Subject: Automated one-litre reactor with infrared monitoring

Hello,

We equip process-development laboratories. Their chemists want to run a one-litre recipe overnight and see in the morning how the reaction went. We need an automated lab synthesis reactor: a jacketed glass vessel with heating, stirring and a dosing pump, and an infrared spectrometer whose probe sits in the batch. We expect to sell 150 a year. It is a premium product, so reliability comes before price.

Stirring must reach 800 rpm with 0.6 N m continuously and 1.2 N m briefly. The heating oil must reach 200 °C, and building water does the cooling. The glass jacket may never see more than 0.5 bar. Dosing needs at least 4.5 l/h against 1.5 bar, from a bottle on a balance. The spectra must cover the mid-infrared, and moisture in the room must not spoil them.

Everything, cables and balance included, has to fit a bench space 1200 mm wide, 900 mm deep and 1100 mm high, and weigh no more than 100 kg. Supply is one 230 V, 16 A single-phase outlet. The room is kept at about 23 °C.

Our users' clamps fit 12.7 mm rods. Their sensors are 8 mm thick and up to 400 mm long, and go into 19/26 ground joints; the infrared probe goes into a 24/29 joint. Sensors must come out with the stirrer motor in place, and so must the glass. The vessel empties from below, with no pocket where unreacted material can sit.

One stop button must end stirring, heating and dosing, even if the controller has hung. Lost oil or oil flow must end heating and dosing. The spectrometer stands free on the bench and must not tip, wherever the user moves the probe.

Regards,
Product management

**Design reasoning**

## What an unattended litre demands

Four cases size the machine:

- **Stirring:** 1.2 N m on a thin shaft through the lid.
- **Hot oil:** 200 °C oil beside electronics, and glass that takes only 0.5 bar.
- **Dosing:** 1.5 bar on the pump's diaphragm.
- **Optics:** a probe that must be lifted out by hand, yet stay optically joined to an instrument standing free.

## Choosing the layout

| Question | Chosen | Alternative | Why it loses |
|---|---|---|---|
| Light to the probe | Tubes with six mirrors and six swivels | Infrared fibre | Passes only part of the mid-infrared, and its transmission changes as it is moved |
| Oil heating | Inside the cabinet, behind the vessel | Separate circulator | The set-up already takes about 1060 mm; at most 140 mm of bench is left |
| Stirring | Motor over the lid | Magnetic drive below | The bottom drain needs that place |
| Vessel support | Flange on two half collars, vessel fitted from below | Lowered in from above | The oil ports reach 78 mm from the axis; the bracket's hole has a radius of 58 mm |

The cabinet is 615 wide, 570 high and 350 mm deep. A bulkhead parts electronics on the left from oil on the right, and each side has its own fan. The spectrometer stands apart, away from the vibration of motor and oil pump.

## Stirring above a crowded lid

A 90 W three-phase motor drives 1:1, rated at 0.6 N m and 1.2 N m peak at 800 rpm. The 7.94 mm shaft is weakest at its 6 mm clip groove: 16 × 1200 / (π × 6³) = 28 MPa; tripled by the notch, still under 316's 118 MPa shear yield. The slit coupling is rated at 2 N m.

The motor hangs 109 mm in front of two 12.7 mm posts, in line with the left one. If that one carries all 3.9 kg, bending is 3.9 × 9.81 × 109 / 201 mm³ = 21 MPa.

From the pH adapter's top to the motor plate there are 289 mm, but the electrode is 397 mm long. A scallop in the plate lets it pass.

## Getting the glass out

The 114 mm flange passes up through a 116 mm hole, and two half collars close beneath it. To leave, the vessel sinks 55 mm. Its flange then lies 6 mm below the guard ring, and it comes forward. The oil hoses follow down two slots in the front panel.

The lid lifts off with the stirrer hanging from its clip. Raised clear of the flange, the shaft's top reaches 755 mm, while the coupling sleeve hangs down to 749 mm. So the sleeve comes off along with the drive rod.

The drain stem closes flush with the vessel's floor and leaves no pocket. A spring keeps it shut as the parts grow with heat.

## Hot oil, weak glass

A gear pump moves 10 l/min through a flow switch and a 2 kW heater. Twelve legs with 213 mm heated length give π × 0.85 × 21.3 × 12 = 683 cm², or 2.9 W/cm². A three-way valve then sends the oil through or past a water-cooled exchanger.

A spill valve ahead of the jacket passes the full flow at 0.38 bar. The head of oil adds about 0.03 bar. With hose loss I estimate 0.46 bar at the glass, still to be tested.

Cold, the tank has 90 mm of free height: 115 cm² × 9 cm = 1.0 l for expansion. Tank and heater are lagged and stand on 18 mm ceramic spacers.

## Dosing by counted strokes

A solenoid works a diaphragm through 1.25 mm. The mean area between the 17 mm hub and the 28 mm chamber is 405 mm², so 1.5 bar needs 405 × 0.15 = 61 N. The solenoid gives 120 N, leaving 59 N for return spring and friction. Each stroke sweeps 405 × 1.25 = 0.51 ml; counting on 0.49 ml, 180 strokes a minute give 5.3 l/h. There is no position sensor; the balance shows what has left the bottle.

## The mirror arm

Each swivel turns about the beam, so the 32 mm beam stays centred. Links of 335 and 390 mm, bent by 46°, span 668 mm from shoulder to wrist in the elbow's plane; straight they give 725 mm. Nitrogen fills the path, and O-rings seal the swivels.

Stretched out, with its 0.85 kg probe in line, the arm loads the shoulder with about 9.81 × (2.4 × 0.45 + 0.85 × 0.92) = 18 N m. At the 19 mm clamping radius that is 950 N of friction. With greased metal (0.1) on half a band, the screw needs 950 / (0.1 × π) = 3.0 kN, within an M6 screw's reach. Holding is to be tested.

## Pieces and processes at 150 a year

| Pieces | Material | Process | What it asks |
|---|---|---|---|
| Frame, panels, covers | Steel | Laser, brake, coating | Clinch nuts in thin sheet, coarse holes across bends |
| Tank, heater shell | Stainless 304 | Sawn tube, laser-cut discs, welded | Open outside seams |
| Rods, posts | Stainless 304 | Sawn bright bar | Stock diameter kept |
| Stirrer shaft, probe tube and tip | Stainless 316 | Sawn, turned | Few set-ups |
| Knuckles, collars, covers | Aluminium 6061 | Milled, anodised | One knuckle pattern, two with a purge port |
| Beam tubes | Aluminium 6061 | Turned from drawn tube | Fits at the ends only |
| Lid fittings, drain stem, pump head | PTFE | Turned | Tapers and plain threads |
| Drain bonnet and nut | PPSU | Turned | Lugs left by the mill |
| Pump and spectrometer covers | ABS | Injection moulded | 1° draft, 3 to 4 mm walls |
| Spectrometer foot, pedestal | Mild steel | Sawn bar, the foot's outline milled | Plain, heavy blocks |

Only the curved or boss-filled covers get moulds. Glass, motor, oil pump, heater, valves, solenoid, interferometer, detector, mirrors and electrical units are bought.

## Wires, hoses and the stop chain

The stop button has two contacts. One drops the contactor's coil and the dosing feed; the other opens the inverter's safe torque off. Neither needs the processor. The level switch stands ahead of the oil pump's relay, and the flow switch ahead of heater and dosing.

Motor, sensors and spectrometer plug in at the rear. The arm's purge tubes hang in loops behind the spectrometer.

## Building and servicing it

Front frame, bulkhead, oil pump, tank and heater go onto the floor first. Vessel, stirrer and lid follow, then rear, top and side covers. Next come probe, motor stand, shield, rods and dosing pump. The spectrometer is built and aligned separately, and its arm is joined to the probe last.

## Verdict on the brief

- **One litre:** met at rest only; bore 90 mm and depth 181 mm, less the rounded floor, hold about 1.08 l; stirrer, probe and sensors take 0.05 l. That leaves 4 mm under the lid's joint, so to stir a litre the vessel must grow. The jacket surrounds only the lower 0.7 l, so heating a full litre is to be tested.
- **800 rpm, 0.6 and 1.2 N m:** no reserve; the motor's ratings leave nothing for the shaft seal's friction, so a stronger motor is needed; the set screws' grip at 1.2 N m is to be tested.
- **Oil at 200 °C, water cooling:** provided for; to be tested, with the cabinet's air temperature.
- **Jacket under 0.5 bar:** 0.46 bar estimated; cold, thick oil may use up the other 0.04 bar, to be worked out and tested. A second relief must be added in case the spill valve sticks.
- **4.5 l/h at 1.5 bar:** 5.3 l/h on paper; the return spring's force is still to be set within the 59 N.
- **Mid-infrared, moisture:** purged path provided; spectra to be tested. The diamond blocks much of 1900 to 2300 cm⁻¹; the buyer must say whether that will do.
- **Space:** met with the arm on the probe; about 1060 × 815 × 997 mm with cables and balance.
- **100 kg:** 88 kg dry by estimate, about 92 kg with oil, batch and reagent; to be weighed.
- **230 V, 16 A:** met on current, 8.7 + 2 + 0.7 + 0.6 = 12 A; the balance has a mains adapter of its own, so a two-way splitter rated at 16 A is needed, which isn't in the model yet.
- **Rods, sensors, joints:** met; 12.7 mm rods, 8.2 mm bores, 19/26 and 24/29 sockets.
- **Sensors and glass out with the motor in place:** met in the layout; handling to be tested.
- **Drain without a pocket:** met.
- **Stop and oil faults:** stop met by the wiring, to be tested. The flow switch, ahead of the spill valve, misses a blocked jacket; the jacket's return needs one too.
- **No tipping:** met on paper for the arm's own weight, to be tested with the arm stretched every way. On a foot 220 mm wide, with arm and probe stretched straight out to the right, 18 kg × 9.81 × 0.09 m = 16 N m would hold against about 16 N m, with nothing left in reserve. So the foot is 300 mm wide ahead of the cabinet's front, narrows beside the cabinet, and stands on six pads. To the right, 21 kg × 9.81 × 0.14 m = 29 N m holds against 9.81 × (2.4 × 0.33 + 0.85 × 0.80) = 14 N m; forward, 21 kg × 9.81 × 0.15 m = 31 N m holds against 9.81 × (2.4 × 0.47 + 0.85 × 0.94) = 19 N m. Stretched forward, the probe then bears about 12 N more from a hand that presses it down, or 9 N at its tip; against a harder hand the front pads must move forward. Foot and pedestal weigh about 14 kg.
- **Premium price:** not costed.
- **Overnight:** not shown; how long the Dewar stays cold, and diaphragm and seals last, is to be worked out.

Still open: three swivels turn endlessly, so a careless user can wind the wrist's purge tube round the arm. They need end stops.

design.py (build123d, millimetres) builds the pieces and their assembly, and ends with product, the parts list, where each made piece names the folder of its shop programs. Its other words: bodies: what moves as one, the first standing still; joins: how the copies of a body hold; joints: a tree, each at 0 in the pose drawn; stops: copies that meet at the end of a range; springs: their two ends; cables: drawn only; order: each copy with the way it comes from, and how far; show: about six seconds of the product at work; beside: lies by the product; yearly: how many are made in a year; spec: the ratings, loads, sizes and flows of such a product; drives: what moves each axis; tools: tool points with their payload. Part 1 of 6:

FILE: design.py
"""Automated one-litre laboratory reactor with dosing pump, infrared spectrometer and six-swivel mirror arm."""

import functools
import math

from build123d import *


# ---------------------------------------------------------------- standard sizes
PITCH = {2.5: 0.45, 3: 0.5, 4: 0.7, 5: 0.8, 6: 1.0, 8: 1.25}  # ISO metric coarse
CLEAR = {2.5: 2.9, 3: 3.4, 4: 4.5, 5: 5.5, 6: 6.6, 8: 9.0}  # ISO 273 medium
CLINCH = {4: 5.4, 5: 6.4}  # holes for self-clinching nuts
SHEET, THICK = 1.9, 3.04  # covers; frame and brackets
BEND, THICK_BEND = 2, 4
DRAFT, EDGE_DRAFT = 1, 0.6  # mouldings: walls; seats and seams
UP, DOWN, LEFT, RIGHT, FRONT, REAR = (0, 0, 1), (0, 0, -1), (-1, 0, 0), (1, 0, 0), (0, -1, 0), (0, 1, 0)
LOW, HIGH = (Align.CENTER, Align.CENTER, Align.MIN), (Align.CENTER, Align.CENTER, Align.MAX)
CUT = Mode.SUBTRACT


def facing(point, way):
    """A place on a face, its Z pointing out of the face."""
    return Plane(origin=point, x_dir=REAR if way[0] and not way[1] else RIGHT if not way[0] else UP, z_dir=way).location


def polar(radius, degrees):
    return radius * math.cos(math.radians(degrees)), radius * math.sin(math.radians(degrees))


def slope(length, degrees=DRAFT):
    return length * math.tan(math.radians(degrees))


def sunk(places, depth):
    return [place * Pos(0, 0, -depth) for place in places]


# ---------------------------------------------------------------- cabinet; its sheets have the bench under its left edge as origin
WIDTH, HEIGHT, BACK = 615, 570, 298
FLOOR_Z = 10
NOSE_Y, FACET_X = -52, 180  # the control section stands forward and returns by a facet of 45 degrees
FRONT_LINE = [(0, NOSE_Y), (FACET_X, NOSE_Y), (FACET_X - NOSE_Y, 0), (WIDTH, 0)]
FACET = Pos(FACET_X, NOSE_Y, 0) * Rot(0, 0, 45) * Rot(90, 0, 0)  # X along the facet, Y up
PLINTH_Z, BAND_Z, SEAM = 32, 538, 0.5
CHASSIS_TOP = HEIGHT - 6
SKIN = SHEET + THICK  # panel and frame together
RETURN_FRONT, RETURN_REAR = 32, 214
BULKHEAD_X, LIP = 226, 24
FLOOR_TOP = FLOOR_Z + SHEET
PLINTH_LINE, BAND_LINE = 24, 554
SCREW_ROWS = (40, 159, 281, 404, 529)
PANEL_SCREWS = [facing((x, NOSE_Y, z), FRONT) for x in (15, 90, 165) for z in (SCREW_ROWS if x == 15 else SCREW_ROWS[::4])]
PANEL_SCREWS += [FACET * Pos(53, z, 0) for z in SCREW_ROWS]
REACTOR_SCREWS = [facing((x, 0, z), FRONT) for x in (247, 370, 572) for z in (40 if x < 300 else 58, 277, 529)]
COVER_ROWS, COVER_COLUMNS = (60, 256, 268, 446, 458), (20, 226)
LEFT_SCREWS = [facing((0, y, z), LEFT) for y in COVER_COLUMNS for z in COVER_ROWS]
RIGHT_SCREWS = [facing((WIDTH, y, z), RIGHT) for y in COVER_COLUMNS for z in COVER_ROWS[::2]]
TOP_SCREWS = [facing((x, y, BAND_LINE - 4), way) for x, way in ((0, LEFT), (WIDTH, RIGHT)) for y in COVER_COLUMNS]
TOP_SCREWS += [facing((x, BACK, BAND_LINE - 4), REAR) for x in (100, WIDTH - 100)]
TOP_SCREWS += [facing((BULKHEAD_X + 16, y, HEIGHT), UP) for y in (60, 250)]
REAR_SCREWS = [facing((x, BACK - SHEET, PLINTH_LINE + 2), REAR) for x in (60, WIDTH / 2, WIDTH - 60)]
BULKHEAD_SCREWS = [facing((BULKHEAD_X + 16, y, FLOOR_TOP + SHEET), UP) for y in (50, 255)]
FEET = [facing((x, y, FLOOR_Z), DOWN) for x, y in ((35, -15), (35, 265), (WIDTH - 25, 35), (WIDTH - 25, 265))]
STUD_COLUMNS = ((40, NOSE_Y), (140, NOSE_Y), (275, 0), (405, 0), (590, 0))
PLINTH_STUDS = [facing((x, y, PLINTH_LINE), REAR) for x, y in STUD_COLUMNS]
BAND_STUDS = [facing((x, y, BAND_LINE), REAR) for x, y in STUD_COLUMNS[:4]]
STUD_CLEAR = 4.8  # ISO 273 coarse: a trim's studs stand far apart, on both sides of its bends
SIDE_SOCKETS = [facing((SHEET, -20, z), LEFT) for z in (399, 171)]

# control panel
LAMP_X, LAMP_PITCH, LENS = 80, 21, (14, 9, 3)
LAMP_GROUPS = ((357, 5), (232.5, 4))  # middle and number of lamps
LAMP_Z = [mid + LAMP_PITCH * ((count - 1) / 2 - k) for mid, count in LAMP_GROUPS for k in range(count)]
LAMP_STUD_Z, HOLDER_DEPTH = (178, 290, 422), 8
LAMP_PANEL = Pos(LAMP_X, NOSE_Y + SHEET, 0) * Rot(90, 0, 0)  # on the panel's back: Y up, Z forward
LAMP_STUDS = [facing((LAMP_X, NOSE_Y, z), REAR) for z in LAMP_STUD_Z]
LAMP_BOARD = (36, 148, 430)  # width, lower and upper edge
LAMP_PLUG = (0, 158)
SWITCH = facing((82, NOSE_Y, 88), FRONT)
SERVICE_SOCKET = facing((165, NOSE_Y, 56), FRONT)
BLANK_PLUG, BLANK_SIZE, BLANK_GRIP = facing((331, 0, 45), FRONT), (22, 20), 0.04
BOARD = 1.6

# laboratory rods, 12.7 mm
ROD, ROD_HOLE, ROD_Y = 12.7, 12.8, -45
ROD_X, SHORT_ROD_X = (250, 372), 576
LONG_ROD, SHORT_ROD = (150, 615), (397, 285)  # lower end, length
STANDOFF_D, STANDOFF_L, SHORT_STANDOFF_L = 25.4, 58, 35  # lid and clamp ring lift past the short one
STANDOFFS = [facing((x, 0, z), FRONT) for x in ROD_X for z in (306, BAND_LINE)]
STANDOFFS += [facing((x, 0, z), FRONT) for x, z in ((SHORT_ROD_X, 413), (315, PLINTH_LINE), (362, PLINTH_LINE))]
BEAM_STANDOFFS = [facing((x, 0, BAND_LINE), FRONT) for x in (543, SHORT_ROD_X)]
LOW_STANDOFF = facing((561, 0, 76), FRONT)  # a spare, moved in clear of the shield

# ---------------------------------------------------------------- vessel, about its axis
AXIS = Pos(482, -85, 0)
BORE_R, NECK_R, JACKET_R, FLANGE_R = 45, 48, 55, 57  # the flange is flat ground, with a groove for its O-ring
FLANGE_Z, FLANGE_T, LID_T, INNER_FLOOR = 420, 10, 11, 239
OIL_PORT_X, OIL_PORT_Z, OIL_PORT_END = 27, (340, 246), 70  # tangential, outlet high and inlet low
OIL_PORTS = [facing((OIL_PORT_X, OIL_PORT_END, z), REAR) for z in OIL_PORT_Z]
LET_DOWN, HOSE_SLOT = 55, 22  # the vessel sinks this far to leave its bracket, and its hoses run down two slots
HOSE_SLOTS = [facing((AXIS.position.X + OIL_PORT_X, 0, z - LET_DOWN / 2), FRONT) for z in OIL_PORT_Z]
BATCH_Z = 302
DRAIN_Z, DRAIN_THREAD, DRAIN_PITCH, DRAIN_THREAD_L = 184, 22, 1.5, 6
DRAIN = AXIS * Pos(0, 0, DRAIN_Z)  # the end of the glass, from which the valve's heights count
BONNET_D, BONNET_Z, BONNET_FLANGE, BONNET_PLAY = 14, (-8, 12), (19.8, 5), 0.2
BONNET_LUG, LUG_FILLET = (5, 3), 1.6  # two lugs, wide and high, stand in notches of the glass
DRAIN_NUT_D, DRAIN_NUT_BORE, DRAIN_NUT_LIP, DRAIN_NUT_TAP = 28, 14.5, 2.5, 8.5
DRAIN_TRAVEL, DRAIN_SEAL_Z, DRAIN_SCREW, DRAIN_SCREW_L = 6, 30, (10, 1), 12
DRAIN_STEM_Z = BONNET_Z[1] + DRAIN_TRAVEL
DRAIN_SPRING, DRAIN_BOLT, DRAIN_FLOAT = (8, 1.1, 12), (5, 30), 1  # spring: outside, wire, fitted; the bolt's head stands clear when shut
DRAIN_OUTLET = Pos(0, 0, 222) * Rot(0, 0, 160) * Rot(0, 118, 0)
BRACKET_Z, BRACKET_HALF, BRACKET_FRONT, BRACKET_HOLE = 390, 93, -166, 116
BRACKET_SCREWS = [facing((AXIS.position.X + x, -THICK, 370), FRONT) for x in (-72, -42, 42, 72)]
SHIELD_T, PLATFORM_Z, PLATFORM_HALF, PLATFORM_FRONT = 3, 50, 104, -176
SHIELD_KNOBS = [facing((AXIS.position.X + s * (BRACKET_HALF + SHIELD_T), y, 377), (s, 0, 0)) for s in (-1, 1) for y in (-24, -150)]
PLATFORM_SCREWS = [facing((AXIS.position.X + x, SKIN + SHEET, PLINTH_LINE), REAR) for x in (-50, 50)]
GUARD_D, GUARD_H = 127, 16
GUARD_SCREW, GUARD_SCREW_R = 2.5, 61  # from below and between the half collars, with their heads outside the flange's way
GUARD_HOLES = [Pos(*polar(GUARD_SCREW_R, side + a), 0) for side in (0, 180) for a in (-15, 15)]
COLLAR_FLANGE, COLLAR_KNOB_R, COLLAR_KNOB_ANGLE = (73, 4), 67, 30
COLLAR_ARC, COLLAR_FLAT = 120, 68  # lets the rear half draw back from under the flange
HALF_COLLARS = [AXIS * Pos(0, 0, BRACKET_Z) * Rot(0, 0, turn) for turn in (270, 90)]  # front and rear, between the clamp studs
COLLAR_KNOBS = [half * Pos(*polar(COLLAR_KNOB_R, s * COLLAR_KNOB_ANGLE), COLLAR_FLANGE[1]) for half in HALF_COLLARS for s in (-1, 1)]
CLAMP_Z, CLAMP_D, CLAMP_H, CLAMP_LUG_T, CLAMP_STUD_R, CLAMP_LIP_D = 419, 124, 20, 5, 77, 106
CLAMP_STUDS = [AXIS * Pos(s * CLAMP_STUD_R, 0, 0) for s in (-1, 1)]
CUSHION_T, GLASS_PLAY = 1, 1  # blown glass strays by this much
COLLAR_H = FLANGE_Z - FLANGE_T - CUSHION_T - BRACKET_Z
SOCKET_19, SOCKET_24 = (18.8, 26), (24, 29)  # ISO 383 ground joints 19/26 and 24/29, taper 1:10
NECK_RADIUS, NECK_LEAN, NECK_ROOT_Z, NECK_L = 33, 5, 445, 49
NECKS = [Rot(0, 0, a) * Pos(NECK_RADIUS, 0, NECK_ROOT_Z) * Rot(0, NECK_LEAN, 0) * Pos(0, 0, NECK_L) for a in (217, 135, 45)]  # Pt100, pH, dosing
CENTRE_NECK_Z, GUIDE_H, ADAPTER_H, SENSOR_D, SENSOR_L = 478, 42, 34, 8, 255
LID_VENT = Pos(0, 34, 472) * Rot(0, 0, 75)  # a line, open both ways, leads from it to the extraction or a nitrogen bubbler
VENT_MOUTH, VENT_GROMMET, VENT_HOLE = facing((18, 0, 8), RIGHT), facing((494, 0, 478), FRONT), 10
SENSOR_BORE, SENSOR_GLAND, SENSOR_LIP = 8.2, (11.2, 2.5), 1.5  # an O-ring under a lip grips the sensor
GUIDE_CAP_Z, GUIDE_THREAD, GUIDE_TAP, GUIDE_BORE, GUIDE_RELIEF = 30, 16, 8, 8, (8.5, 4)
SHAFT_SEAL, SHAFT_SEAL_Z = (14, 4), 15
NECK_BEAD, CLIP_Z, CLIP_T = (30, 3), 4, 0.8  # a clip holds the probe's cone in its neck

# stirrer and its stand
SHAFT, FLAT, FLAT_L = 7.94, 0.6, 7.94  # the three flats of shaft and drive rod have a shoulder at both ends, which a set screw would catch
SHAFT_GROOVE, SHAFT_GROOVE_Z = (6, 0.8), CENTRE_NECK_Z + GUIDE_H + 2  # DIN 6799: uncoupled, the stirrer hangs on the guide's cap, 5 clear of the glass
SHAFT_Z, DRIVE_ROD_Z, FLEX_Z, COUPLING_Z = (250, 581), (585, 774), (566, 600), (749, 822)
ANCHOR_T, ANCHOR_R, ANCHOR_Z, ANCHOR_SLOT = 2.66, 39, 246, 12
MOTOR_Z, MOTOR_PLATE_T = 826, 9.5
MOTOR = AXIS * Pos(0, 0, MOTOR_Z)
MOTOR_SPIGOT, MOTOR_SHAFT = 50, (9, 20)  # IEC 56 B14 flange
MOTOR_HOLES = [Pos(*polar(65 / 2, a), 0) for a in (45, 135, 225, 315)]
KEYWAY, KEYWAY_END = (3, 14, 1.8), 3  # DIN 6885 A in the motor's shaft, closed this far from its end; the coupling's dog point stands in it
COUPLING_SCREW_Z, FLEX_SCREW_Z = (18, 62), (6, 28)
FLAT_Z = [*(FLEX_Z[0] + z for z in FLEX_SCREW_Z), COUPLING_Z[0] + COUPLING_SCREW_Z[0]]  # stirrer shaft, drive rod twice
DOG_SCREW = AXIS * facing((MOTOR_SHAFT[0] / 2 - KEYWAY[2] + 6, 0, COUPLING_Z[0] + COUPLING_SCREW_Z[1]), RIGHT)
SCALLOP, SCALLOP_D = Pos(-47, 47, 0), 24  # in the motor plate, where the pH electrode is drawn out
POSTS = [Pos(x, 24, 0) for x in (483, 559)]
SLEEVE_D, SLEEVE_L, SLEEVE_FLOOR, SLEEVE_SCREW_Z = 22.2, 44, 18, 33
SLEEVES = [post * Pos(0, 0, HEIGHT) for post in POSTS] + [post * Pos(0, 0, MOTOR_Z - MOTOR_PLATE_T) * Rot(0, 180, 0) for post in POSTS]
POST_HOLE, POST_WASHER = 10, (6.4, 17, 3)  # DIN 7349: the motor shifts 2 mm each way to line up with the lid
POST_L = MOTOR_Z - MOTOR_PLATE_T - HEIGHT - 2 * SLEEVE_FLOOR
BEAM_X, BEAM = (455, 600), (38.1, 25.4)  # under the top
BAR_X, BAR_Y, BAR_Z, BAR = (433, 580), 40, 802, (15.88, 31.75)
BAR_SCREWS = [facing((x, BAR_Y + BAR[0], MOTOR_Z - MOTOR_PLATE_T / 2), REAR) for x in (456, 521)]

# ---------------------------------------------------------------- dosing pump: origin on the plunger's axis at the front face
PUMP = Pos(324, -150, 531)
PUMP_HALF, PUMP_TOP, PUMP_BOTTOM, PUMP_FRONT_L, PUMP_L, PUMP_WALL, PUMP_SOLE = 39, 40, -76, 14, 88, 3, 4
PUMP_AXIS = Rot(-90, 0, 0)  # Z along the plunger, toward the head
STROKE, SOLENOID_Y, SPINDLE_TIP = 1.25, (44, 84), 34
SPINDLE_THREAD_L, SPINDLE_BOSS_Y, SPINDLE_BORE, SPINDLE_SEAL_Y = 16, 26, 9.7, 23
HEAD_D, HEAD_L, CHAMBER, DIAPHRAGM, THRUST_T = 60, 28, (28, 8), (38, 2, 1.6), 3  # diaphragm: across, thick, as squeezed
THRUST_D, HUB, CORE_L = 16, (17, 4), 10
BACKPLATE_T, BACKPLATE_SPIGOT, BACKPLATE_FLOOR, WIPER, LEAK_D = 6, (27.8, 3.8), 1, (10, 3), 2.5
HEAD_HOLES = [Pos(*polar(24, a), 0) for a in (45, 135, 225, 315)]
VALVE_Z, VALVE_SPOT, VALVE_DEPTH, VALVE_THREAD_L, VALVE_SEAL_T, VALVE_L = 17, (21, 2), 14, 10, 1.2, 40
VALVES = [facing((0, s * (HEAD_D / 2 - VALVE_SPOT[1]), VALVE_Z), (0, s, 0)) for s in (-1, 1)]  # delivery, suction
PUMP_POSTS = [facing((x, PUMP_L, z), REAR) for x in (-28, 28) for z in (29, -25)]
RATE_KNOB, PUMP_GLAND = facing((-6, 0, -31), FRONT), facing((-17, 0, -59), FRONT)
PUMP_SOCKETS = [facing((x, 0, -59), FRONT) for x in (5, 17, 29)]
PUMP_LEDS = [facing((22, 4, z), FRONT) for z in (-17, -26, -35)]
PUMP_BOARD_AT, PUMP_BOARD, PUMP_BOARD_HOLES = facing((0, 45, -52), FRONT), (62, 28), [(-26, 0), (26, 0)]
PUMP_PLUGS = {"supply": (-15, -9), "solenoid": (-15, 9), "pulse": (0, -9), "rate": (0, 9), "lamps": (15, 9)}
PUMP_FEET = [facing((x, y, PUMP_BOTTOM - THICK), DOWN) for x in (-24, 24) for y in (26, 66)]
PUMP_STEP_Y, PUMP_BOSS_Y = 56, 16
FIELD, FIELD_Z, FIELD_SEAM = (70, 84), -6.5, (1.2, 0.8)  # the control field; its seam, wide and deep
KNOB_D, KNOB_L, KNOB_Y, DIAL_T = 14, 13, -3.5, 1
POINTER_R, KNOB_ANGLES = 10, (-36, 180)  # stroke, rate
RATE_ZERO, RATE_SWEEP = 240, 300  # the potentiometer turns clockwise from none to 180 strokes a minute
RATE_FLAT, RATE_PEG = 1.5, Pos(-7.8, 0, 0)  # its shaft's flat, and the peg that clocks it to the dial
SHELF_Y, SHELF_X, SHELF_EAR_Z = (-146, -63), (283, 388), 441
SHELF_TOP, SHELF_ARM_Y, SHELF_ARM_T = PUMP.position.Z + PUMP_BOTTOM, -67, 9.53
SHELF_SCREWS = [facing((x, SHELF_ARM_Y - SHELF_ARM_T / 2, SHELF_TOP), UP) for x in (310, 342, 374)]
SHELF_CLAMP_D, SHELF_CLAMP_L = 31.75, 38
SHELF_CLAMP = facing((ROD_X[0], SHELF_ARM_Y, SHELF_EAR_Z), REAR)
SHELF_HOLES = [Pos(x, 0, 0) * Rot(180, 0, 0) for x in (-7, 7)]

# ---------------------------------------------------------------- spectrometer: origin on the bench under the middle of its front
SPECTROMETER = Pos(746, -150, 0)
CASE_HALF, CASE_DEPTH, CASE_WALL, CASE_BULGE, CASE_CORNER = 71.5, 250, 3, 8, 18
CASE_Z = (40, 209, 325, 395)  # lower edge, two seams, crown
CASE_SEAM_Y = 76
FOOT_Z, FOOT_T, FOOT_HALF, FOOT_Y = 2, 15.88, 150, (-70, 130, 250)  # wide against tipping, but only ahead of the cabinet's front
CASE_FEET = [(s * x, y) for x, y in ((142, -46), (142, 110), (85, 226)) for s in (-1, 1)]
PEDESTAL, PEDESTAL_Y = (127, 25.4), (80, 245)
CASE_BACK_Z = 44
SPINE_X, SPINE_T, SPINE_TOP, FACE_Y, FACE_T = -20, 9.53, 318, 14, 6.35  # chassis
SPINE_Z = FOOT_Z + FOOT_T + PEDESTAL[1]
SPINE_KNEE = (85, 100)  # where its underside and its front edge end
SPINE_BOLTS = [facing((SPINE_X, y, FOOT_Z), DOWN) for y in (105, 165, 225)]
FACE_SCREWS = [facing((SPINE_X, FACE_Y, z), FRONT) for z in (118, 210, 300)]
FACE_DOWELS = [facing((SPINE_X, FACE_Y, z), FRONT) for z in (140, 280)]
NOSE_SCREWS = [facing((x, FACE_Y + FACE_T, z), REAR) for x, z in ((-46, 150), (46, 108))]
DOOR_SCREWS = [facing((x, FACE_Y + FACE_T, 265), REAR) for x in (-49, 49)]
HOOD_SCREWS = [facing((SPINE_X, y, SPINE_TOP + 4), UP) for y in (70, 160)]
CASE_SCREWS = [facing((SPINE_X, CASE_DEPTH, z), REAR) for z in (80, 290)]
ENGINE_SCREWS = [facing((SPINE_X - SPINE_T / 2, y, z), LEFT) for y, z in ((85, 130), (170, 130), (120, 210))]
ENGINE_DOWELS = [facing((SPINE_X - SPINE_T / 2, y, 195), LEFT) for y in (90, 180)]
DOWEL_PLAY = 0.02  # in the piece that comes off
DOWEL_SLOT = 6  # the interferometer stands on a hole and a slot of this length
SNOUT_D, SNOUT_GAP, SNOUT_GLAND = 41, 0.3, (33.6, 37.6, 0.85)  # an O-ring closes the gap to the face plate
GAS_PORTS = [facing((x, CASE_DEPTH, 292), REAR) for x in (-40, 38)]  # a needle valve for the arm's nitrogen, and one for the probe's
GAS_STEMS = [facing((x, 19, 8), REAR) for x in (-6, 6)]  # on each valve: supply, outlet
DEWAR_PLUG = Pos(16, 205, CASE_Z[3] - 9)
DETECTOR_SCREWS = [facing((SPINE_X - SPINE_T / 2, DEWAR_PLUG.position.Y, z), LEFT) for z in (255, 295)]
CASE_SOCKETS = [facing((x, CASE_DEPTH, 80), REAR) for x in (15, 42)]  # supply, Ethernet
DOOR_SEAM_X, CHIN_HALF = 26, 55
PORT_D, PORT_L, PORT_SPIGOT = 69.85, 22.5, (37.97, 3)
PORT = facing((26, FACE_Y, 170), FRONT)
PORT_HOLES = [Pos(*polar(26, a), 0) * Rot(180, 0, 0) for a in (90, 210, 330)]

# ---------------------------------------------------------------- mirror arm; in a knuckle the beam comes along +Z and leaves along +X
BEAM_D, SEAT_D, TUBE_D, SPIGOT_D = 32, 38, 38.1, 37.95  # swivels and bonded seats: H7 bore, 0.05 of play
KNUCKLE_FACE, KNUCKLE_HEEL, KNUCKLE_W, SEAT_DEPTH, SPIGOT_L = 29, 27, 48, 9, 8.7
MIRROR, CARRIER, COVER = (44, 31, 3), (45, 32, 4.76), (56, 48, 5)
MIRROR_SPRING = (4, 6, 2)  # bore, outside, fitted; it goes solid at 1, while its screw is still 0.7 short of the glass
MIRROR_BACK = MIRROR[2] + CARRIER[2] + MIRROR_SPRING[2]
MIRROR_SEAT = Rot(0, -45, 0) * Pos(0, 0, MIRROR_BACK)
MIRROR_POCKET = (47, 34, 10.8, 10)  # long, wide, deep, corner
COVER_HOLES = [Pos(x, y, 0) for x in (-23, 23) for y in (-19, 19)]
ADJUSTER_HOLES = [Pos(x, y, 0) for x, y in ((-17, 0), (14, -9), (14, 9))]
OUTLET, INLET = Rot(0, 90, 0) * Pos(0, 0, KNUCKLE_FACE), Rot(180, 0, 0) * Pos(0, 0, KNUCKLE_FACE)
SEAT_SCREWS = [facing(p, FRONT) for p in ((KNUCKLE_FACE - 4.5, -KNUCKLE_W / 2, 0), (0, -KNUCKLE_W / 2, 4.5 - KNUCKLE_FACE))]
PURGE_INLET = facing((6, KNUCKLE_W / 2, -12), REAR)
COLLAR_D, COLLAR_L, COLLAR_FLOOR, BAND_FROM, SLIT = 46, 28, 3, 14, 1.5
LUG, KEEPER_LUG = (34.5, 16), (30, 10)  # reach and width
BAND_MID = (BAND_FROM + COLLAR_L) / 2
CLAMP_SCREW = facing((29, LUG[1] / 2, BAND_MID), REAR)
KEEPER_SCREW = facing((-KEEPER_LUG[0], 0, BAND_MID), LEFT)
END_PLAY, SWIVEL_GAP, GROOVE_D, SEAL_GROOVE, KEEPER_GROOVE = 0.2, 0.5, 35.6, (3.3, 2), 3.2
SWIVEL_END = COLLAR_FLOOR + END_PLAY
SEAL_BORE, SEAL_LAND, SEAL_ROOT = 37, 36.95, 34.6  # a step under the band's bore, so that the O-ring passes slits and keeper hole unsqueezed
LEAD_IN_Z, LEAD_IN_ANGLE, LEAD_IN_ROUND = BAND_FROM - SLIT - 0.5, 15, 2  # into the seal's bore, to ISO 3601-2; the ring goes in greased
LEAD_IN_L = (SEAT_D - SEAL_BORE) / 2 / math.tan(math.radians(LEAD_IN_ANGLE))
OFFSET = 2 * KNUCKLE_FACE + COLLAR_L + SWIVEL_GAP  # from mirror to mirror across a joint
LOWER_LINK, UPPER_LINK = 335, 390
ARM_POSE = (178, -108, -169, -134, 177.5, -35.5)  # base, shoulder, lower roll, elbow, upper roll, wrist
COLLAR_CLOCK = (90, 90, 180, 60, 180, 180)
PORT_FACE = SPECTROMETER * PORT * Pos(0, 0, PORT_L)
KNUCKLES = [PORT_FACE * Pos(0, 0, OFFSET - KNUCKLE_FACE) * Rot(0, 0, ARM_POSE[0])]
for reach, angle in zip((OFFSET, LOWER_LINK, OFFSET, UPPER_LINK, OFFSET), ARM_POSE[1:]):
    KNUCKLES.append(KNUCKLES[-1] * Rot(0, 90, 0) * Pos(0, 0, reach) * Rot(0, 0, angle))
COLLAR_SEATS = [PORT_FACE, *(k * OUTLET for k in KNUCKLES[:3]), *(k * INLET for k in KNUCKLES[4:])]
COLLARS = [seat * Rot(0, 0, a) for seat, a in zip(COLLAR_SEATS, COLLAR_CLOCK)]
COVERS = [k * MIRROR_SEAT for k in KNUCKLES]


def tube_length(link):
    return link - 2 * KNUCKLE_FACE - SWIVEL_END + SPIGOT_L


# infrared probe: Z runs down from the wrist knuckle's face
PROBE = KNUCKLES[5] * OUTLET
MOUNT_D, MOUNT_L, DOVETAIL_D, DOVETAIL_L, LOCK_Z = 50, 16, 34, 8, 12.2
DOVETAIL_DEPTH, DOVETAIL_ROOT, LOCK_TIP = 2, 2.6, 1.2  # two coned screws draw the head home by a flank of 45 degrees
PROBE_HEAD_D, PROBE_HEAD_END, BARREL_D, BARREL_END, BARREL_THREAD = 40, 51, 38, 191, 33
PROBE_D, PROBE_BORE, PROBE_HOLE, PROBE_TUBE_Z, PROBE_TIP_L = 15.88, 12.7, 16, (185, 504), 10
CRYSTAL, CRYSTAL_ANGLE, DIAMOND, WINDOW_D, CRYSTAL_SPRING = (12.6, 11), 22.5, (7, 1), 5, (9.2, 12, 2)
CRYSTAL_Z = PROBE_TIP_L - 1 - DIAMOND[1] - CRYSTAL[1]  # from the tip's welded end
BARREL_BORE, BARREL_FLOOR, FERRULE_D, FERRULE_Z, BARREL_PURGE_Z = 25, 187, 22.3, (161, 231), 181
PROBE_NECK_Z, PROBE_ADAPTER_H, GLAND_H, GLAND_THREAD, GLAND_DEPTH, GLAND_ROOM = 311, 32, 14, 22, 12, 3.4
GLAND_TAP = GLAND_DEPTH - 1
PROBE_DROP, STOP_RING_T = 10, 6  # the probe sinks this far in its gland to leave the wrist
GLAND_TOP = PROBE_NECK_Z - PROBE_ADAPTER_H - GLAND_H
LOCK_SCREW, COUNTER_SCREW = (facing((s * MOUNT_D / 2, 0, LOCK_Z), (s, 0, 0)) for s in (1, -1))
LOCK_REACH = (MOUNT_D - DOVETAIL_D + 0.1 - LOCK_TIP) / 2 + DOVETAIL_DEPTH
LOCK_CLOCK = Rot(0, 0, 20)
BARREL_PURGE = Rot(0, 0, 30) * facing((BARREL_D / 2, 0, BARREL_PURGE_Z), RIGHT)
BARREL_BLEED = Rot(0, 0, 120) * facing((BARREL_D / 2, 0, 80), RIGHT)  # lets the purge gas out

# ---------------------------------------------------------------- behind the covers
LUG_T = 2
SPACER_H, LAGGING_T, LAGGING_HOLE, NIPPLE_D = 18, 15, 22, 14  # all that carries hot oil, except the pump, stands on ceramic spacers; tank and heater are lagged


def on_bulkhead(y, z, way, rise=0):
    return facing((BULKHEAD_X + SHEET * (way == RIGHT), y, z), way) * Pos(0, 0, rise)


# place, size of the case, and the two lug holes about its middle
ELECTRICS = {
    "Power supply": (on_bulkhead(100, 300, LEFT), (129, 97, 30), (72, 0)),
    "Inverter": (on_bulkhead(235, 280, LEFT), (68, 128, 76), (0, 71)),
    "Heater relay": (on_bulkhead(235, 125, LEFT), (45, 80, 60), (0, 47)),
    "Pump relay": (on_bulkhead(125, 205, LEFT), (44, 28, 30), (28, 0)),
    "Contactor": (on_bulkhead(170, 125, LEFT), (45, 58, 57), (0, 36)),
    "Terminal strip": (on_bulkhead(80, 125, LEFT), (84, 30, 22), (49, 0)),
}
HOT_UNITS = {
    "Cooler": (on_bulkhead(250, 455, RIGHT, SPACER_H), (72, 160, 36), (0, 87)),
    "Mixing valve": (on_bulkhead(90, 205, RIGHT, SPACER_H), (40, 40, 36), (14, 27)),
    "Static mixer": (on_bulkhead(100, 525, RIGHT, SPACER_H), (90, 22, 22), (52, 0)),
}
UNITS = {
    **ELECTRICS, **HOT_UNITS,
    "Water valve": (on_bulkhead(197, 300, RIGHT), (30, 30, 26), (0, 22)),
    "Oil pump": (facing((340, 75, FLOOR_TOP), UP), (100, 70, 10), (0, 48)),
}
PUMP_OUTLET, SENSOR_WELL, MIXER_OUTLET = Pos(92, 0, 98), facing((-20, -15, 11), FRONT), Pos(-34, 0, 36)  # on the oil pump; on the static mixer
SPILL_PORTS = [Pos(0, y, 46) for y in (0, -30)]  # on the spill valve: to the jacket, to the tank
UNIT_SCREWS = {name: [place * Pos(s * x, s * y, LUG_T) for s in (-1, 1)] for name, (place, _, (x, y)) in UNITS.items()}
CONTROLLER_AT, CONTROLLER = on_bulkhead(120, 440, LEFT) * Pos(0, 0, 10 - SHEET), (160, 100)  # Eurocard
CONTROLLER_HOLES = [(x, y) for x in (-75, 75) for y in (-45, 45)]
CONTROLLER_PLUGS = {name: (17 * (k % 8 - 3.5), 41 if k < 8 else -41) for k, name in enumerate((
    "supply", "stop", "dosing", "lamps", "contactor", "heater relay", "pump relay", "inverter",
    "pH", "batch sensor", "oil sensor", "oil switches", "valves", "fans", "sockets", "data"))}
CONTROLLER_POSTS = [CONTROLLER_AT * Pos(x, y, -10) for x, y in CONTROLLER_HOLES]
GROMMETS = [on_bulkhead(y, z, LEFT) for y, z in ((190, 520), (130, 55))]
TANK_AT, TANK_D, TANK_WALL, TANK_H, EAR_W = Pos(505, 200, FLOOR_TOP + SPACER_H), 127, 3, 260, 16
TANK_HOLES = [Pos(x, y, 0) for x in (-68, 68) for y in (-68, 68)]
TANK_OUTLET = Rot(0, 0, 30) * facing((0, -TANK_D / 2, 30), FRONT)
TANK_PORTS = {name: Rot(0, 0, 48 + 72 * k) * Pos(36, 0, 0) for k, name in enumerate(("spill", "return", "filler", "level switch", "overflow"))}
DIP_D, DIP_WALL, DIP_HOLE, DIP_Z = 19.05, 3, 19.4, (-208, 32)  # about the lid's top: both tubes end 110 under the cold oil, across the tank from the suction
OIL_DRAIN_D, OIL_DRAIN_Z, OIL_LEVEL = 10, 12, 170  # filled cold to the sight glass, the tank has a litre of room left
TANK_DRAIN, TANK_SIGHT = (facing((0, TANK_D / 2, z), REAR) for z in (OIL_DRAIN_Z, OIL_LEVEL))
TANK_LID_T = 7.94
HEATER_D, HEATER_L, HEATER_SOCKET, HEATER_SEAL = 63.5, 260, (66, 26), (60, 68, 2.5)
HEATER_THREAD, HEATER_PITCH, HEATER_THREAD_L = 59.6, 2.31, 22  # G2, ISO 228
HEATER_NOSE = (56, 17)  # the plug fills the shell down to the outlet's crown, so that no air stays round the legs
HEATER_LEG = (8.5, 233)  # twelve, unheated for 20 under the plug, give 680 cm2, or 2.9 W/cm2
HEATER_AT = Pos(362, TANK_AT.position.Y + (TANK_D - HEATER_D) / 2, FLOOR_TOP + SPACER_H)
HEATER_PORTS = [facing((0, -HEATER_D / 2, z), FRONT) for z in (22, HEATER_L - 14)]
HEATER_DRAIN = facing((0, HEATER_D / 2, OIL_DRAIN_Z), REAR)
HEATER_FEET = [Pos(x, y, 0) for x in (-40, 40) for y in (-40, 40)]
HOT_FEET = [TANK_AT * p for p in TANK_HOLES] + [HEATER_AT * p for p in HEATER_FEET]
TANK_SHELL, HEATER_SHELL = TANK_AT * Pos(0, 0, THICK), HEATER_AT * Pos(0, 0, THICK)
OIL_DRAINS = [TANK_SHELL * TANK_DRAIN, HEATER_SHELL * HEATER_DRAIN]
REAR_FACE = BACK - SHEET
FAN, OIL_FAN = (facing((x, REAR_FACE, 470), REAR) for x in (110, 535))  # each side of the bulkhead has its own
FAN_SIZE, OIL_FAN_SIZE = 80, 120
FAN_HOLES, OIL_FAN_HOLES = ([Pos(x, y, 0) for x in (-half, half) for y in (-half, half)] for half in (35.75, 52.5))
VENT_SLOT, VENT_PITCH = 5, 9
DRAIN_COVERS, DRAIN_COVER_D = [facing((place.position.X, REAR_FACE, place.position.Z), REAR) for place in OIL_DRAINS], 16
MAINS_INLET = facing((60, REAR_FACE, 160), REAR)
INLET_HOLES = [Pos(x, 0, 0) for x in (-21, 21)]  # IEC 60320 C20 flange
DATA_SOCKET = facing((110, REAR_FACE, 360), REAR)
HOSE_PORTS = [facing((x, REAR_FACE, z), REAR) for x, z in ((262, 300), (345, 450), (560, 345))]  # water in, water out, oil overflow
OIL_FILLER, VENT_PORT = facing((450, REAR_FACE, 410), REAR), facing((590, REAR_FACE, 380), REAR)
REAR_SOCKETS = [facing((x, REAR_FACE, z), REAR) for x, z in ((100, 130), (130, 130), (130, 205), (185, 530))]  # dosing pump, stop box, spectrometer, Pt100
PH_SOCKET, MOTOR_SOCKET = facing((185, REAR_FACE, 490), REAR), facing((95, REAR_FACE, 290), REAR)
# each of these sheets has its own earth stud, flush outside: its place, and the sheet's thickness
EARTH = {
    "Rear panel": (facing((60, REAR_FACE, 225), FRONT), SHEET),
    "Bulkhead": (on_bulkhead(45, 60, LEFT) * Pos(0, 0, -SHEET), SHEET),
    "Front frame": (facing((165, NOSE_Y + SHEET, 130), REAR), THICK),
    "Control panel": (facing((130, NOSE_Y, 130), REAR), SHEET),
    "Top": (facing((110, 120, HEIGHT), DOWN), SHEET),
    "Left cover": (facing((0, 120, 130), RIGHT), SHEET),
    "Reactor panel": (facing((300, 0, 90), REAR), SHEET),
    "Right cover": (facing((WIDTH, 80, 150), LEFT), SHEET),
}
EARTH_SEATS = {name: place * Pos(0, 0, thickness) for name, (place, thickness) in EARTH.items()}

# on the bench
STOP_BOX, STOP_SIZE, STOP_TRAVEL = Pos(232, -185, 0), (56, 84, 54), 4
STOP_BUTTON = Pos(0, 10, STOP_SIZE[2])
BALANCE, BALANCE_H = Pos(-80, -118, 0), 52
BOTTLE = Pos(-44, -100, BALANCE_H)


# ================================================================ features
def outline(plane, points):
    """A closed sketch; a third number rounds that corner."""
    with BuildSketch() as sketch:
        Polygon(*[p[:2] for p in points], align=None)
        for p in points:
            if len(p) > 2:
                fillet(sketch.vertices().sort_by_distance((p[0], p[1], 0))[0], p[2])
    return plane * sketch.sketch


def rectangle(u0, u1, v0, v1, radius=0):
    return [(u, v, radius) if radius else (u, v) for u, v in ((u0, v0), (u1, v0), (u1, v1), (u0, v1))]


def along_x(points, x0, x1, mode=Mode.ADD):
    extrude(outline(Plane.YZ.offset(x0), points), x1 - x0, dir=RIGHT, mode=mode)


def along_y(points, y0, y1, mode=Mode.ADD):
    extrude(outline(Plane.XZ.offset(-y0), points), y1 - y0, dir=REAR, mode=mode)


def along_z(points, z0, z1, mode=Mode.ADD):
    extrude(outline(Plane.XY.offset(z0), points), z1 - z0, dir=UP, mode=mode)


def drafted(points, y0, y1, mode=Mode.ADD):
    """The section at y0, narrowing toward y1."""
    extrude(outline(Plane.XZ.offset(-y0), points), abs(y1 - y0), dir=REAR if y1 > y0 else FRONT, taper=DRAFT, mode=mode)


def revolved(points, mode=Mode.ADD):
    revolve(outline(Plane.XZ, points), Axis.Z, mode=mode)


def turned(*points):
    """Revolves a half section (radius, z); a third number chamfers that corner."""
    corners = []
    for before, p, after in zip(points[-1:] + points[:-1], points, points[1:] + points[:1]):
        here = Vector(*p[:2])
        corners += [tuple(here + (Vector(*q[:2]) - here).normalized() * p[2])[:2] for q in (before, after)] if len(p) > 2 else [p]
    revolved(corners)


def beside(path, gap):
    """The path moved sideways, to its left."""
    ways = [(Vector(*b) - Vector(*a)).normalized() for a, b in zip(path, path[1:])]
    sides = [Vector(-w.Y, w.X) for w in ways]
    pairs = zip(sides[:1] + sides, sides + sides[-1:])
    return [tuple(Vector(*p) + (a + b) * (gap / (1 + a.dot(b))))[:2] for p, (a, b) in zip(path, pairs)]


def folded(path, thickness=SHEET, radius=BEND):
    """The section of a bent sheet, whose metal lies to the left of the path."""
    near, far = list(path), beside(path, thickness)
    for k in range(1, len(path) - 1):
        a, b, c = (Vector(*p) for p in path[k - 1:k + 2])
        to_left = (b - a).cross(c - b).Z > 0
        near[k], far[k] = (*near[k], radius + thickness * to_left), (*far[k], radius + thickness * (not to_left))
    return near + far[::-1]


def boss(places, d, height):
    with Locations(*places):
        Cylinder(d / 2, height, align=LOW)


def drafted_boss(places, d, depth, mode=Mode.ADD):
    """From its tip at each place back to its root, where it is wider."""
    with Locations(*places):
        Cone(d / 2 + slope(depth), d / 2, depth, align=HIGH, mode=mode)


def hole(places, d, depth, pointed=False):
    """Goes into the face from each place; a blind drilled hole keeps the drill's point."""
    with Locations(*places):
        Cylinder(d / 2, depth, align=HIGH, mode=CUT)
    if pointed:
        with Locations(*sunk(places, depth)):
            Cone(0, d / 2, d / 2 / math.tan(math.radians(59)), align=HIGH, mode=CUT)


def tapped(places, size, depth, pitch=None):
    """A blind thread, drilled three pitches deeper."""
    pitch = pitch or PITCH[size]
    hole(places, round(size - pitch + 0.01, 1), depth + 3 * pitch, pointed=True)
    hole(places, size, depth)


def countersunk(places, size, depth):
    """For ISO 10642 screws."""
    hole(places, CLEAR[size], depth)
    with Locations(*places):
        Cone(0, 1.12 * size, 1.12 * size, align=HIGH, mode=CUT)


def window(places, length, width, depth, radius=1):
    with BuildSketch() as opening:
        RectangleRounded(length, width, radius)
    cutter = extrude(opening.sketch, -depth, mode=Mode.PRIVATE)
    with Locations(*places):
        add(cutter, mode=CUT)


def oblong(width, z0, z1, mode=Mode.ADD, places=(Location(),)):
    """The outline of a hose's slot, upright about each place."""
    with BuildSketch(Plane.XY.offset(z0)) as plan:
        SlotCenterToCenter(LET_DOWN, width, rotation=90)
    body = extrude(plan.sketch, z1 - z0, mode=Mode.PRIVATE)
    with Locations(*places):
        add(body, mode=mode)


def vents(place, length, count):
    """A row of air slots, upward from place."""
    window([Pos(0, 0, VENT_PITCH * k) * place for k in range(count)], length, VENT_SLOT, SHEET, 2)


def hexagon(across_flats):
    return [polar(across_flats / math.sqrt(3), a) for a in range(0, 360, 60)]


def within(frame, places):
    """The places in the coordinates of a piece that stands at frame."""
    return [frame.inverse() * place for place in places]


def through(frame, places, depth=0):
    return [frame * place * Pos(0, 0, -depth) for place in places]


def behind(places, depth):
    """On the far side of a wall, facing the other way."""
    return [place * Pos(0, 0, -depth) * Rot(180, 0, 0) for place in places]


def lugs(*names):
    return [place for name in names for place in UNIT_SCREWS[name]]


ORIGIN = [Location()]
# the thin sheets take their screws in clinch nuts
NUTS = {
    "Floor": behind(REAR_SCREWS + BULKHEAD_SCREWS, 2 * SHEET) + behind(FEET, SHEET) + behind(lugs("Oil pump"), LUG_T + SHEET) + behind(HOT_FEET, SPACER_H + SHEET),
    "Bulkhead": behind(TOP_SCREWS[6:], 2 * SHEET) + behind(lugs(*ELECTRICS, "Water valve"), LUG_T + SHEET) + behind(lugs(*HOT_UNITS), LUG_T + SPACER_H + SHEET),
    "Rear panel": behind([p for p in LEFT_SCREWS + RIGHT_SCREWS + TOP_SCREWS[:6] if p.position.Y > RETURN_REAR], 2 * SHEET) + behind(through(MAINS_INLET, INLET_HOLES), SHEET),
    "Platform": behind(PLATFORM_SCREWS, SKIN + 2 * SHEET),
}
BRACKET_NUTS = behind(BRACKET_SCREWS, THICK + SKIN)


def press_in_holes(name):
    """For a sheet's clinch nuts and its earth stud."""
    if name in NUTS:
        hole(NUTS[name], CLINCH[4], SHEET)
    if name in EARTH:
        hole([EARTH_SEATS[name]], 4, EARTH[name][1])


# ================================================================ cabinet
def make_front_frame():
    """The blue chassis front: all panels, stand-offs and the vessel bracket are fixed to it."""
    line = beside(FRONT_LINE, SHEET)
    path = [(SHEET, RETURN_FRONT), (SHEET, line[0][1]), *line[1:3], (WIDTH - SHEET, SHEET), (WIDTH - SHEET, RETURN_FRONT)]
    with BuildPart() as frame:
        along_z(folded(path, THICK, THICK_BEND), FLOOR_Z, CHASSIS_TOP)
        along_y(rectangle(30, 150, 54, 515, 8), NOSE_Y, NOSE_Y + 10, CUT)  # windows
        for z0, z1 in ((75, 262), (435, 512)):
            along_y(rectangle(275, 550, z0, z1, 8), 0, 10, CUT)
        hole(PANEL_SCREWS + REACTOR_SCREWS + LEFT_SCREWS + RIGHT_SCREWS + TOP_SCREWS[:4], 4, 8)
        hole(sunk(PLINTH_STUDS + BAND_STUDS, -8), STUD_CLEAR, 8)
        hole(PLATFORM_SCREWS, CLEAR[4], 8)
        hole([*STANDOFFS, *BEAM_STANDOFFS, LOW_STANDOFF], CLEAR[8], 8)
        hole(BRACKET_NUTS, CLINCH[5], THICK)
        hole(SIDE_SOCKETS, 12.3, 8)
        hole([SERVICE_SOCKET], 8.3, 8)
        press_in_holes("Front frame")
        oblong(HOSE_SLOT + 10, -8, 0, CUT, [HOSE_SLOTS[0] * Pos(0, -drop, 0) for drop in (0, LET_DOWN / 2)])  # the upper hose's way, open to the window below
    return frame.part


def make_floor():
    # Its lips carry front frame and rear panel
    inner = beside(FRONT_LINE, SKIN)
    rear, top = REAR_FACE - SHEET, FLOOR_Z + LIP
    with BuildPart() as floor:
        along_z([(8, inner[0][1] + 9), (FACET_X - 8, inner[0][1] + 9), (inner[2][0] - 4, SKIN + 9), (WIDTH - 8, SKIN + 9), (WIDTH - 8, rear - 9), (8, rear - 9)], FLOOR_Z, FLOOR_TOP)
        for x0, x1, y in ((20, 155, inner[0][1]), (258, WIDTH - 14, SKIN)):
            along_x(folded([(y, top), (y, FLOOR_Z), (y + 20, FLOOR_Z)]), x0, x1)
        along_x(folded([(rear - 20, FLOOR_Z), (rear, FLOOR_Z), (rear, top)]), 14, WIDTH - 14)
        hole(sunk(PLINTH_STUDS, -8), STUD_CLEAR, 8)
        hole(PLATFORM_SCREWS, CLEAR[4], 8)
        hole(STANDOFFS[-2:], CLEAR[8], 8)
        press_in_holes("Floor")
    return floor.part


def make_top():
    line = beside(FRONT_LINE, SHEET + 0.3)
    side = [(WIDTH, BAND_Z), (WIDTH, HEIGHT), (0, HEIGHT), (0, BAND_Z)]
    with BuildPart() as top:
        along_y(folded(side), line[0][1], BACK - 6)
        along_z([(line[1][0], NOSE_Y), line[1], line[2], (WIDTH + 1, line[2][1]), (WIDTH + 1, NOSE_Y)], BAND_Z, HEIGHT, CUT)
        along_x(folded([(BACK, BAND_Z), (BACK, HEIGHT), (BACK - 20, HEIGHT)]), 6, WIDTH - 6)
        hole(TOP_SCREWS, CLEAR[4], SHEET)
        hole([post * Pos(0, 0, HEIGHT) for post in POSTS], CLEAR[6], SHEET)
        press_in_holes("Top")
    return top.part


def make_rear_panel():
    # With fans, vents, sockets, water and vent ports, and the oil's filler, overflow, sight glass and drains
    path = [(WIDTH - SHEET, RETURN_REAR), (WIDTH - SHEET, REAR_FACE), (SHEET, REAR_FACE), (SHEET, RETURN_REAR)]
    sight = (TANK_SHELL * TANK_SIGHT).position
    with BuildPart() as panel:
        along_z(folded(path), FLOOR_Z, CHASSIS_TOP)
        press_in_holes("Rear panel")
        hole(REAR_SCREWS + through(FAN, FAN_HOLES) + through(OIL_FAN, OIL_FAN_HOLES), CLEAR[4], SHEET)
        hole([DATA_SOCKET, PH_SOCKET, *REAR_SOCKETS], 12.2, SHEET)
        hole([*HOSE_PORTS, VENT_PORT], 10.2, SHEET)
        hole([MOTOR_SOCKET, OIL_FILLER], 20.3, SHEET)
        hole(DRAIN_COVERS, DRAIN_COVER_D, SHEET)
        hole([facing((sight.X, REAR_FACE, sight.Z), REAR)], 14, SHEET)
        window([MAINS_INLET], 30, 56, SHEET)
        for fan, length, count in ((FAN, 58, 7), (OIL_FAN, 94, 11)):
            vents(Pos(0, 0, -VENT_PITCH * (count - 1) / 2) * fan, length, count)
        for x, length, count in ((110, 120, 5), (290, 80, 9), (430, 120, 5)):
            vents(facing((x, REAR_FACE, 60), REAR), length, count)
    return panel.part


def make_left_cover():
    with BuildPart() as cover:
        along_x(rectangle(NOSE_Y + 12, REAR_FACE - 2, FLOOR_Z, BAND_Z - SEAM, 2), 0, SHEET)
        hole(LEFT_SCREWS, CLEAR[4], SHEET)
        hole(sunk(SIDE_SOCKETS, -SHEET), 17, SHEET)
        press_in_holes("Left cover")
    return cover.part


def make_right_cover():
    with BuildPart() as cover:
        along_x(rectangle(9, REAR_FACE - 2, FLOOR_Z, BAND_Z - SEAM, 2), WIDTH - SHEET, WIDTH)
        hole(RIGHT_SCREWS, CLEAR[4], SHEET)
        for y in (82, 162):  # cool air comes in beside the oil tank
            vents(facing((WIDTH, y, 45), RIGHT), 72, 9)
        press_in_holes("Right cover")
    return cover.part

def make_bulkhead():
    # Parts the electronics from the oil
    top = HEIGHT - SHEET
    with BuildPart() as wall:
        along_y(folded([(BULKHEAD_X + LIP, top), (BULKHEAD_X, top), (BULKHEAD_X, FLOOR_TOP), (BULKHEAD_X + LIP, FLOOR_TOP)]), 18, 288)
        hole(BULKHEAD_SCREWS, CLEAR[4], SHEET)
        press_in_holes("Bulkhead")
        hole(sunk(CONTROLLER_POSTS, -SHEET), 4.2, SHEET)
        hole(GROMMETS, 34, SHEET)
    return wall.part


def make_top_trim():
    with BuildPart() as trim:
        along_z(folded(FRONT_LINE), BAND_Z, HEIGHT)
        hole(sunk(BAND_STUDS, -SHEET), 4, SHEET)
        hole(STANDOFFS + BEAM_STANDOFFS, CLEAR[8], SHEET)
    return trim.part


def make_plinth_trim():
    with BuildPart() as trim:
        along_z(folded(FRONT_LINE), FLOOR_Z, PLINTH_Z)
        hole(sunk(PLINTH_STUDS, -SHEET), 4, SHEET)
        hole(STANDOFFS, CLEAR[8], SHEET)
        hole(PLATFORM_SCREWS, CLEAR[4], 8)
    return trim.part


def make_control_panel():
    with BuildPart() as panel:
        along_z(folded([(6, NOSE_Y), FRONT_LINE[1], (FACET_X + 45, NOSE_Y + 45)]), PLINTH_Z + SEAM, BAND_Z - SEAM)
        hole(PANEL_SCREWS, CLEAR[4], SHEET)
        hole(sunk(LAMP_STUDS, -SHEET), 3, SHEET)
        hole([SWITCH], 22.3, SHEET)
        hole([SERVICE_SOCKET], 8.5, SHEET)
        press_in_holes("Control panel")
        for mid, count in LAMP_GROUPS:
            window([facing((LAMP_X, NOSE_Y, mid), FRONT)], 20.6, count * LAMP_PITCH + 0.6, SHEET)
    return panel.part


def make_reactor_panel():
    with BuildPart() as panel:
        along_y(rectangle(FRONT_LINE[2][0] + 4, WIDTH, PLINTH_Z + SEAM, BAND_Z - SEAM, 1), 0, SHEET)
        hole(REACTOR_SCREWS, CLEAR[4], SHEET)
        hole([*STANDOFFS[:-2], LOW_STANDOFF], CLEAR[8], SHEET)
        hole(BRACKET_SCREWS, CLEAR[5], 8)
        oblong(HOSE_SLOT, -SHEET, 0, CUT, HOSE_SLOTS)  # oil hoses, behind the vessel
        hole([VENT_GROMMET], VENT_HOLE, SHEET)
        window([BLANK_PLUG], BLANK_SIZE[0] - 4, BLANK_SIZE[1] - 4, SHEET, 2)
        press_in_holes("Reactor panel")
    return panel.part


def make_lamp_holder():
    """Light wells between the lamp board and the lenses; its two noses show through the panel."""
    with BuildPart() as holder:
        along_z(rectangle(-LAMP_BOARD[0] / 2, LAMP_BOARD[0] / 2, LAMP_STUD_Z[0] - 6, LAMP_BOARD[2], 3), -HOLDER_DEPTH, 0)
        for mid, count in LAMP_GROUPS:
            half = count * LAMP_PITCH / 2
            along_z(rectangle(-10, 10, mid - half, mid + half, 1), 0, SHEET + 0.5)
            along_z(rectangle(-15, 15, mid - half, mid + half, 2), -HOLDER_DEPTH, 3 - HOLDER_DEPTH, CUT)
        wells = [Pos(0, z, SHEET + 0.5) for z in LAMP_Z]
        window(wells, LENS[0] + 0.3, LENS[1] + 0.3, LENS[2] - 0.5)
        window(wells, LENS[0] - 2, LENS[1] - 2, HOLDER_DEPTH + 3)
        hole([Pos(0, z, 0) for z in LAMP_STUD_Z], CLEAR[3], HOLDER_DEPTH)
    return holder.part


def make_lens():
    with BuildPart() as lens:
        along_z(rectangle(-LENS[0] / 2, LENS[0] / 2, -LENS[1] / 2, LENS[1] / 2, 1), 0, LENS[2])
    return lens.part


def bare_board(corners, holes):
    with BuildPart() as board:
        along_z(rectangle(*corners), 0, BOARD)
        hole([Pos(x, y, BOARD) for x, y in holes], 3.2, BOARD)
    return board.part


def make_lamp_board():
    return bare_board((-LAMP_BOARD[0] / 2, LAMP_BOARD[0] / 2, *LAMP_BOARD[1:]), [(0, z) for z in LAMP_STUD_Z])


def make_controller_board():
    return bare_board([s * v / 2 for v in CONTROLLER for s in (-1, 1)], CONTROLLER_HOLES)


def make_pump_board():
    return bare_board([s * v / 2 for v in PUMP_BOARD for s in (-1, 1)], PUMP_BOARD_HOLES)


# ================================================================ thermostat
def eared_plate(shell, feet):
    """A disc just under its shell's size, so that the seam lies open and nothing stands out under drain or nipple; an ear for each spacer."""
    radius = shell / 2 - 1
    with BuildSketch() as plan:
        Circle(radius)
        for angle in (45, 135):
            SlotCenterToCenter(2 * feet[0].position.length, EAR_W, rotation=angle)
        fillet([v for v in plan.vertices() if abs(math.hypot(v.X, v.Y) - radius) < 0.01 and abs(v.Y) > 1], 3)
    extrude(plan.sketch, THICK)
    hole(sunk(feet, -THICK), CLEAR[4], THICK)


def make_tank_floor():
    with BuildPart() as plate:
        eared_plate(TANK_D, TANK_HOLES)
    return plate.part


def make_heater_foot():
    with BuildPart() as plate:
        eared_plate(HEATER_D, HEATER_FEET)
    return plate.part


def make_tank_shell():
    with BuildPart() as shell:
        revolved(rectangle(TANK_D / 2 - TANK_WALL, TANK_D / 2, 0, TANK_H))
        hole([TANK_OUTLET, TANK_SIGHT], NIPPLE_D, 8)
        hole([TANK_DRAIN], OIL_DRAIN_D, 8)
    return shell.part


def make_tank_lid():
    with BuildPart() as lid:
        boss(ORIGIN, TANK_D - 2, TANK_LID_T)
        for name, d in (("spill", DIP_HOLE), ("return", DIP_HOLE), ("filler", NIPPLE_D), ("level switch", 10), ("overflow", 10)):
            hole(sunk([TANK_PORTS[name]], -TANK_LID_T), d, TANK_LID_T)
    return lid.part


def make_dip_tube():
    """Lets the oil in under its surface at 1.3 m/s; the mitre opens toward the tank's wall."""
    end = DIP_Z[0]
    with BuildPart() as tube:
        revolved(rectangle(DIP_D / 2 - DIP_WALL, DIP_D / 2, end - DIP_D / 2, DIP_Z[1]))
        along_y([(-DIP_D, end - DIP_D), (DIP_D, end - DIP_D), (DIP_D, end + DIP_D)], -DIP_D, DIP_D, CUT)
    return tube.part


def make_heater_shell():
    """All the pump's oil rises through it, from side to side across the heating element."""
    with BuildPart() as shell:
        revolved(rectangle(HEATER_D / 2 - TANK_WALL, HEATER_D / 2, 0, HEATER_L))
        hole(HEATER_PORTS, NIPPLE_D, 8)
        hole([HEATER_DRAIN], OIL_DRAIN_D, 8)
    return shell.part


# ================================================================ rods and motor stand
def rod(length):
    with BuildPart() as bar:
        turned((0, 0), (ROD / 2, 0, 0.8), (ROD / 2, length, 0.8), (0, length))
    return bar.part


def make_long_rod():
    return rod(LONG_ROD[1])


def make_short_rod():
    return rod(SHORT_ROD[1])


def make_post():
    return rod(POST_L)
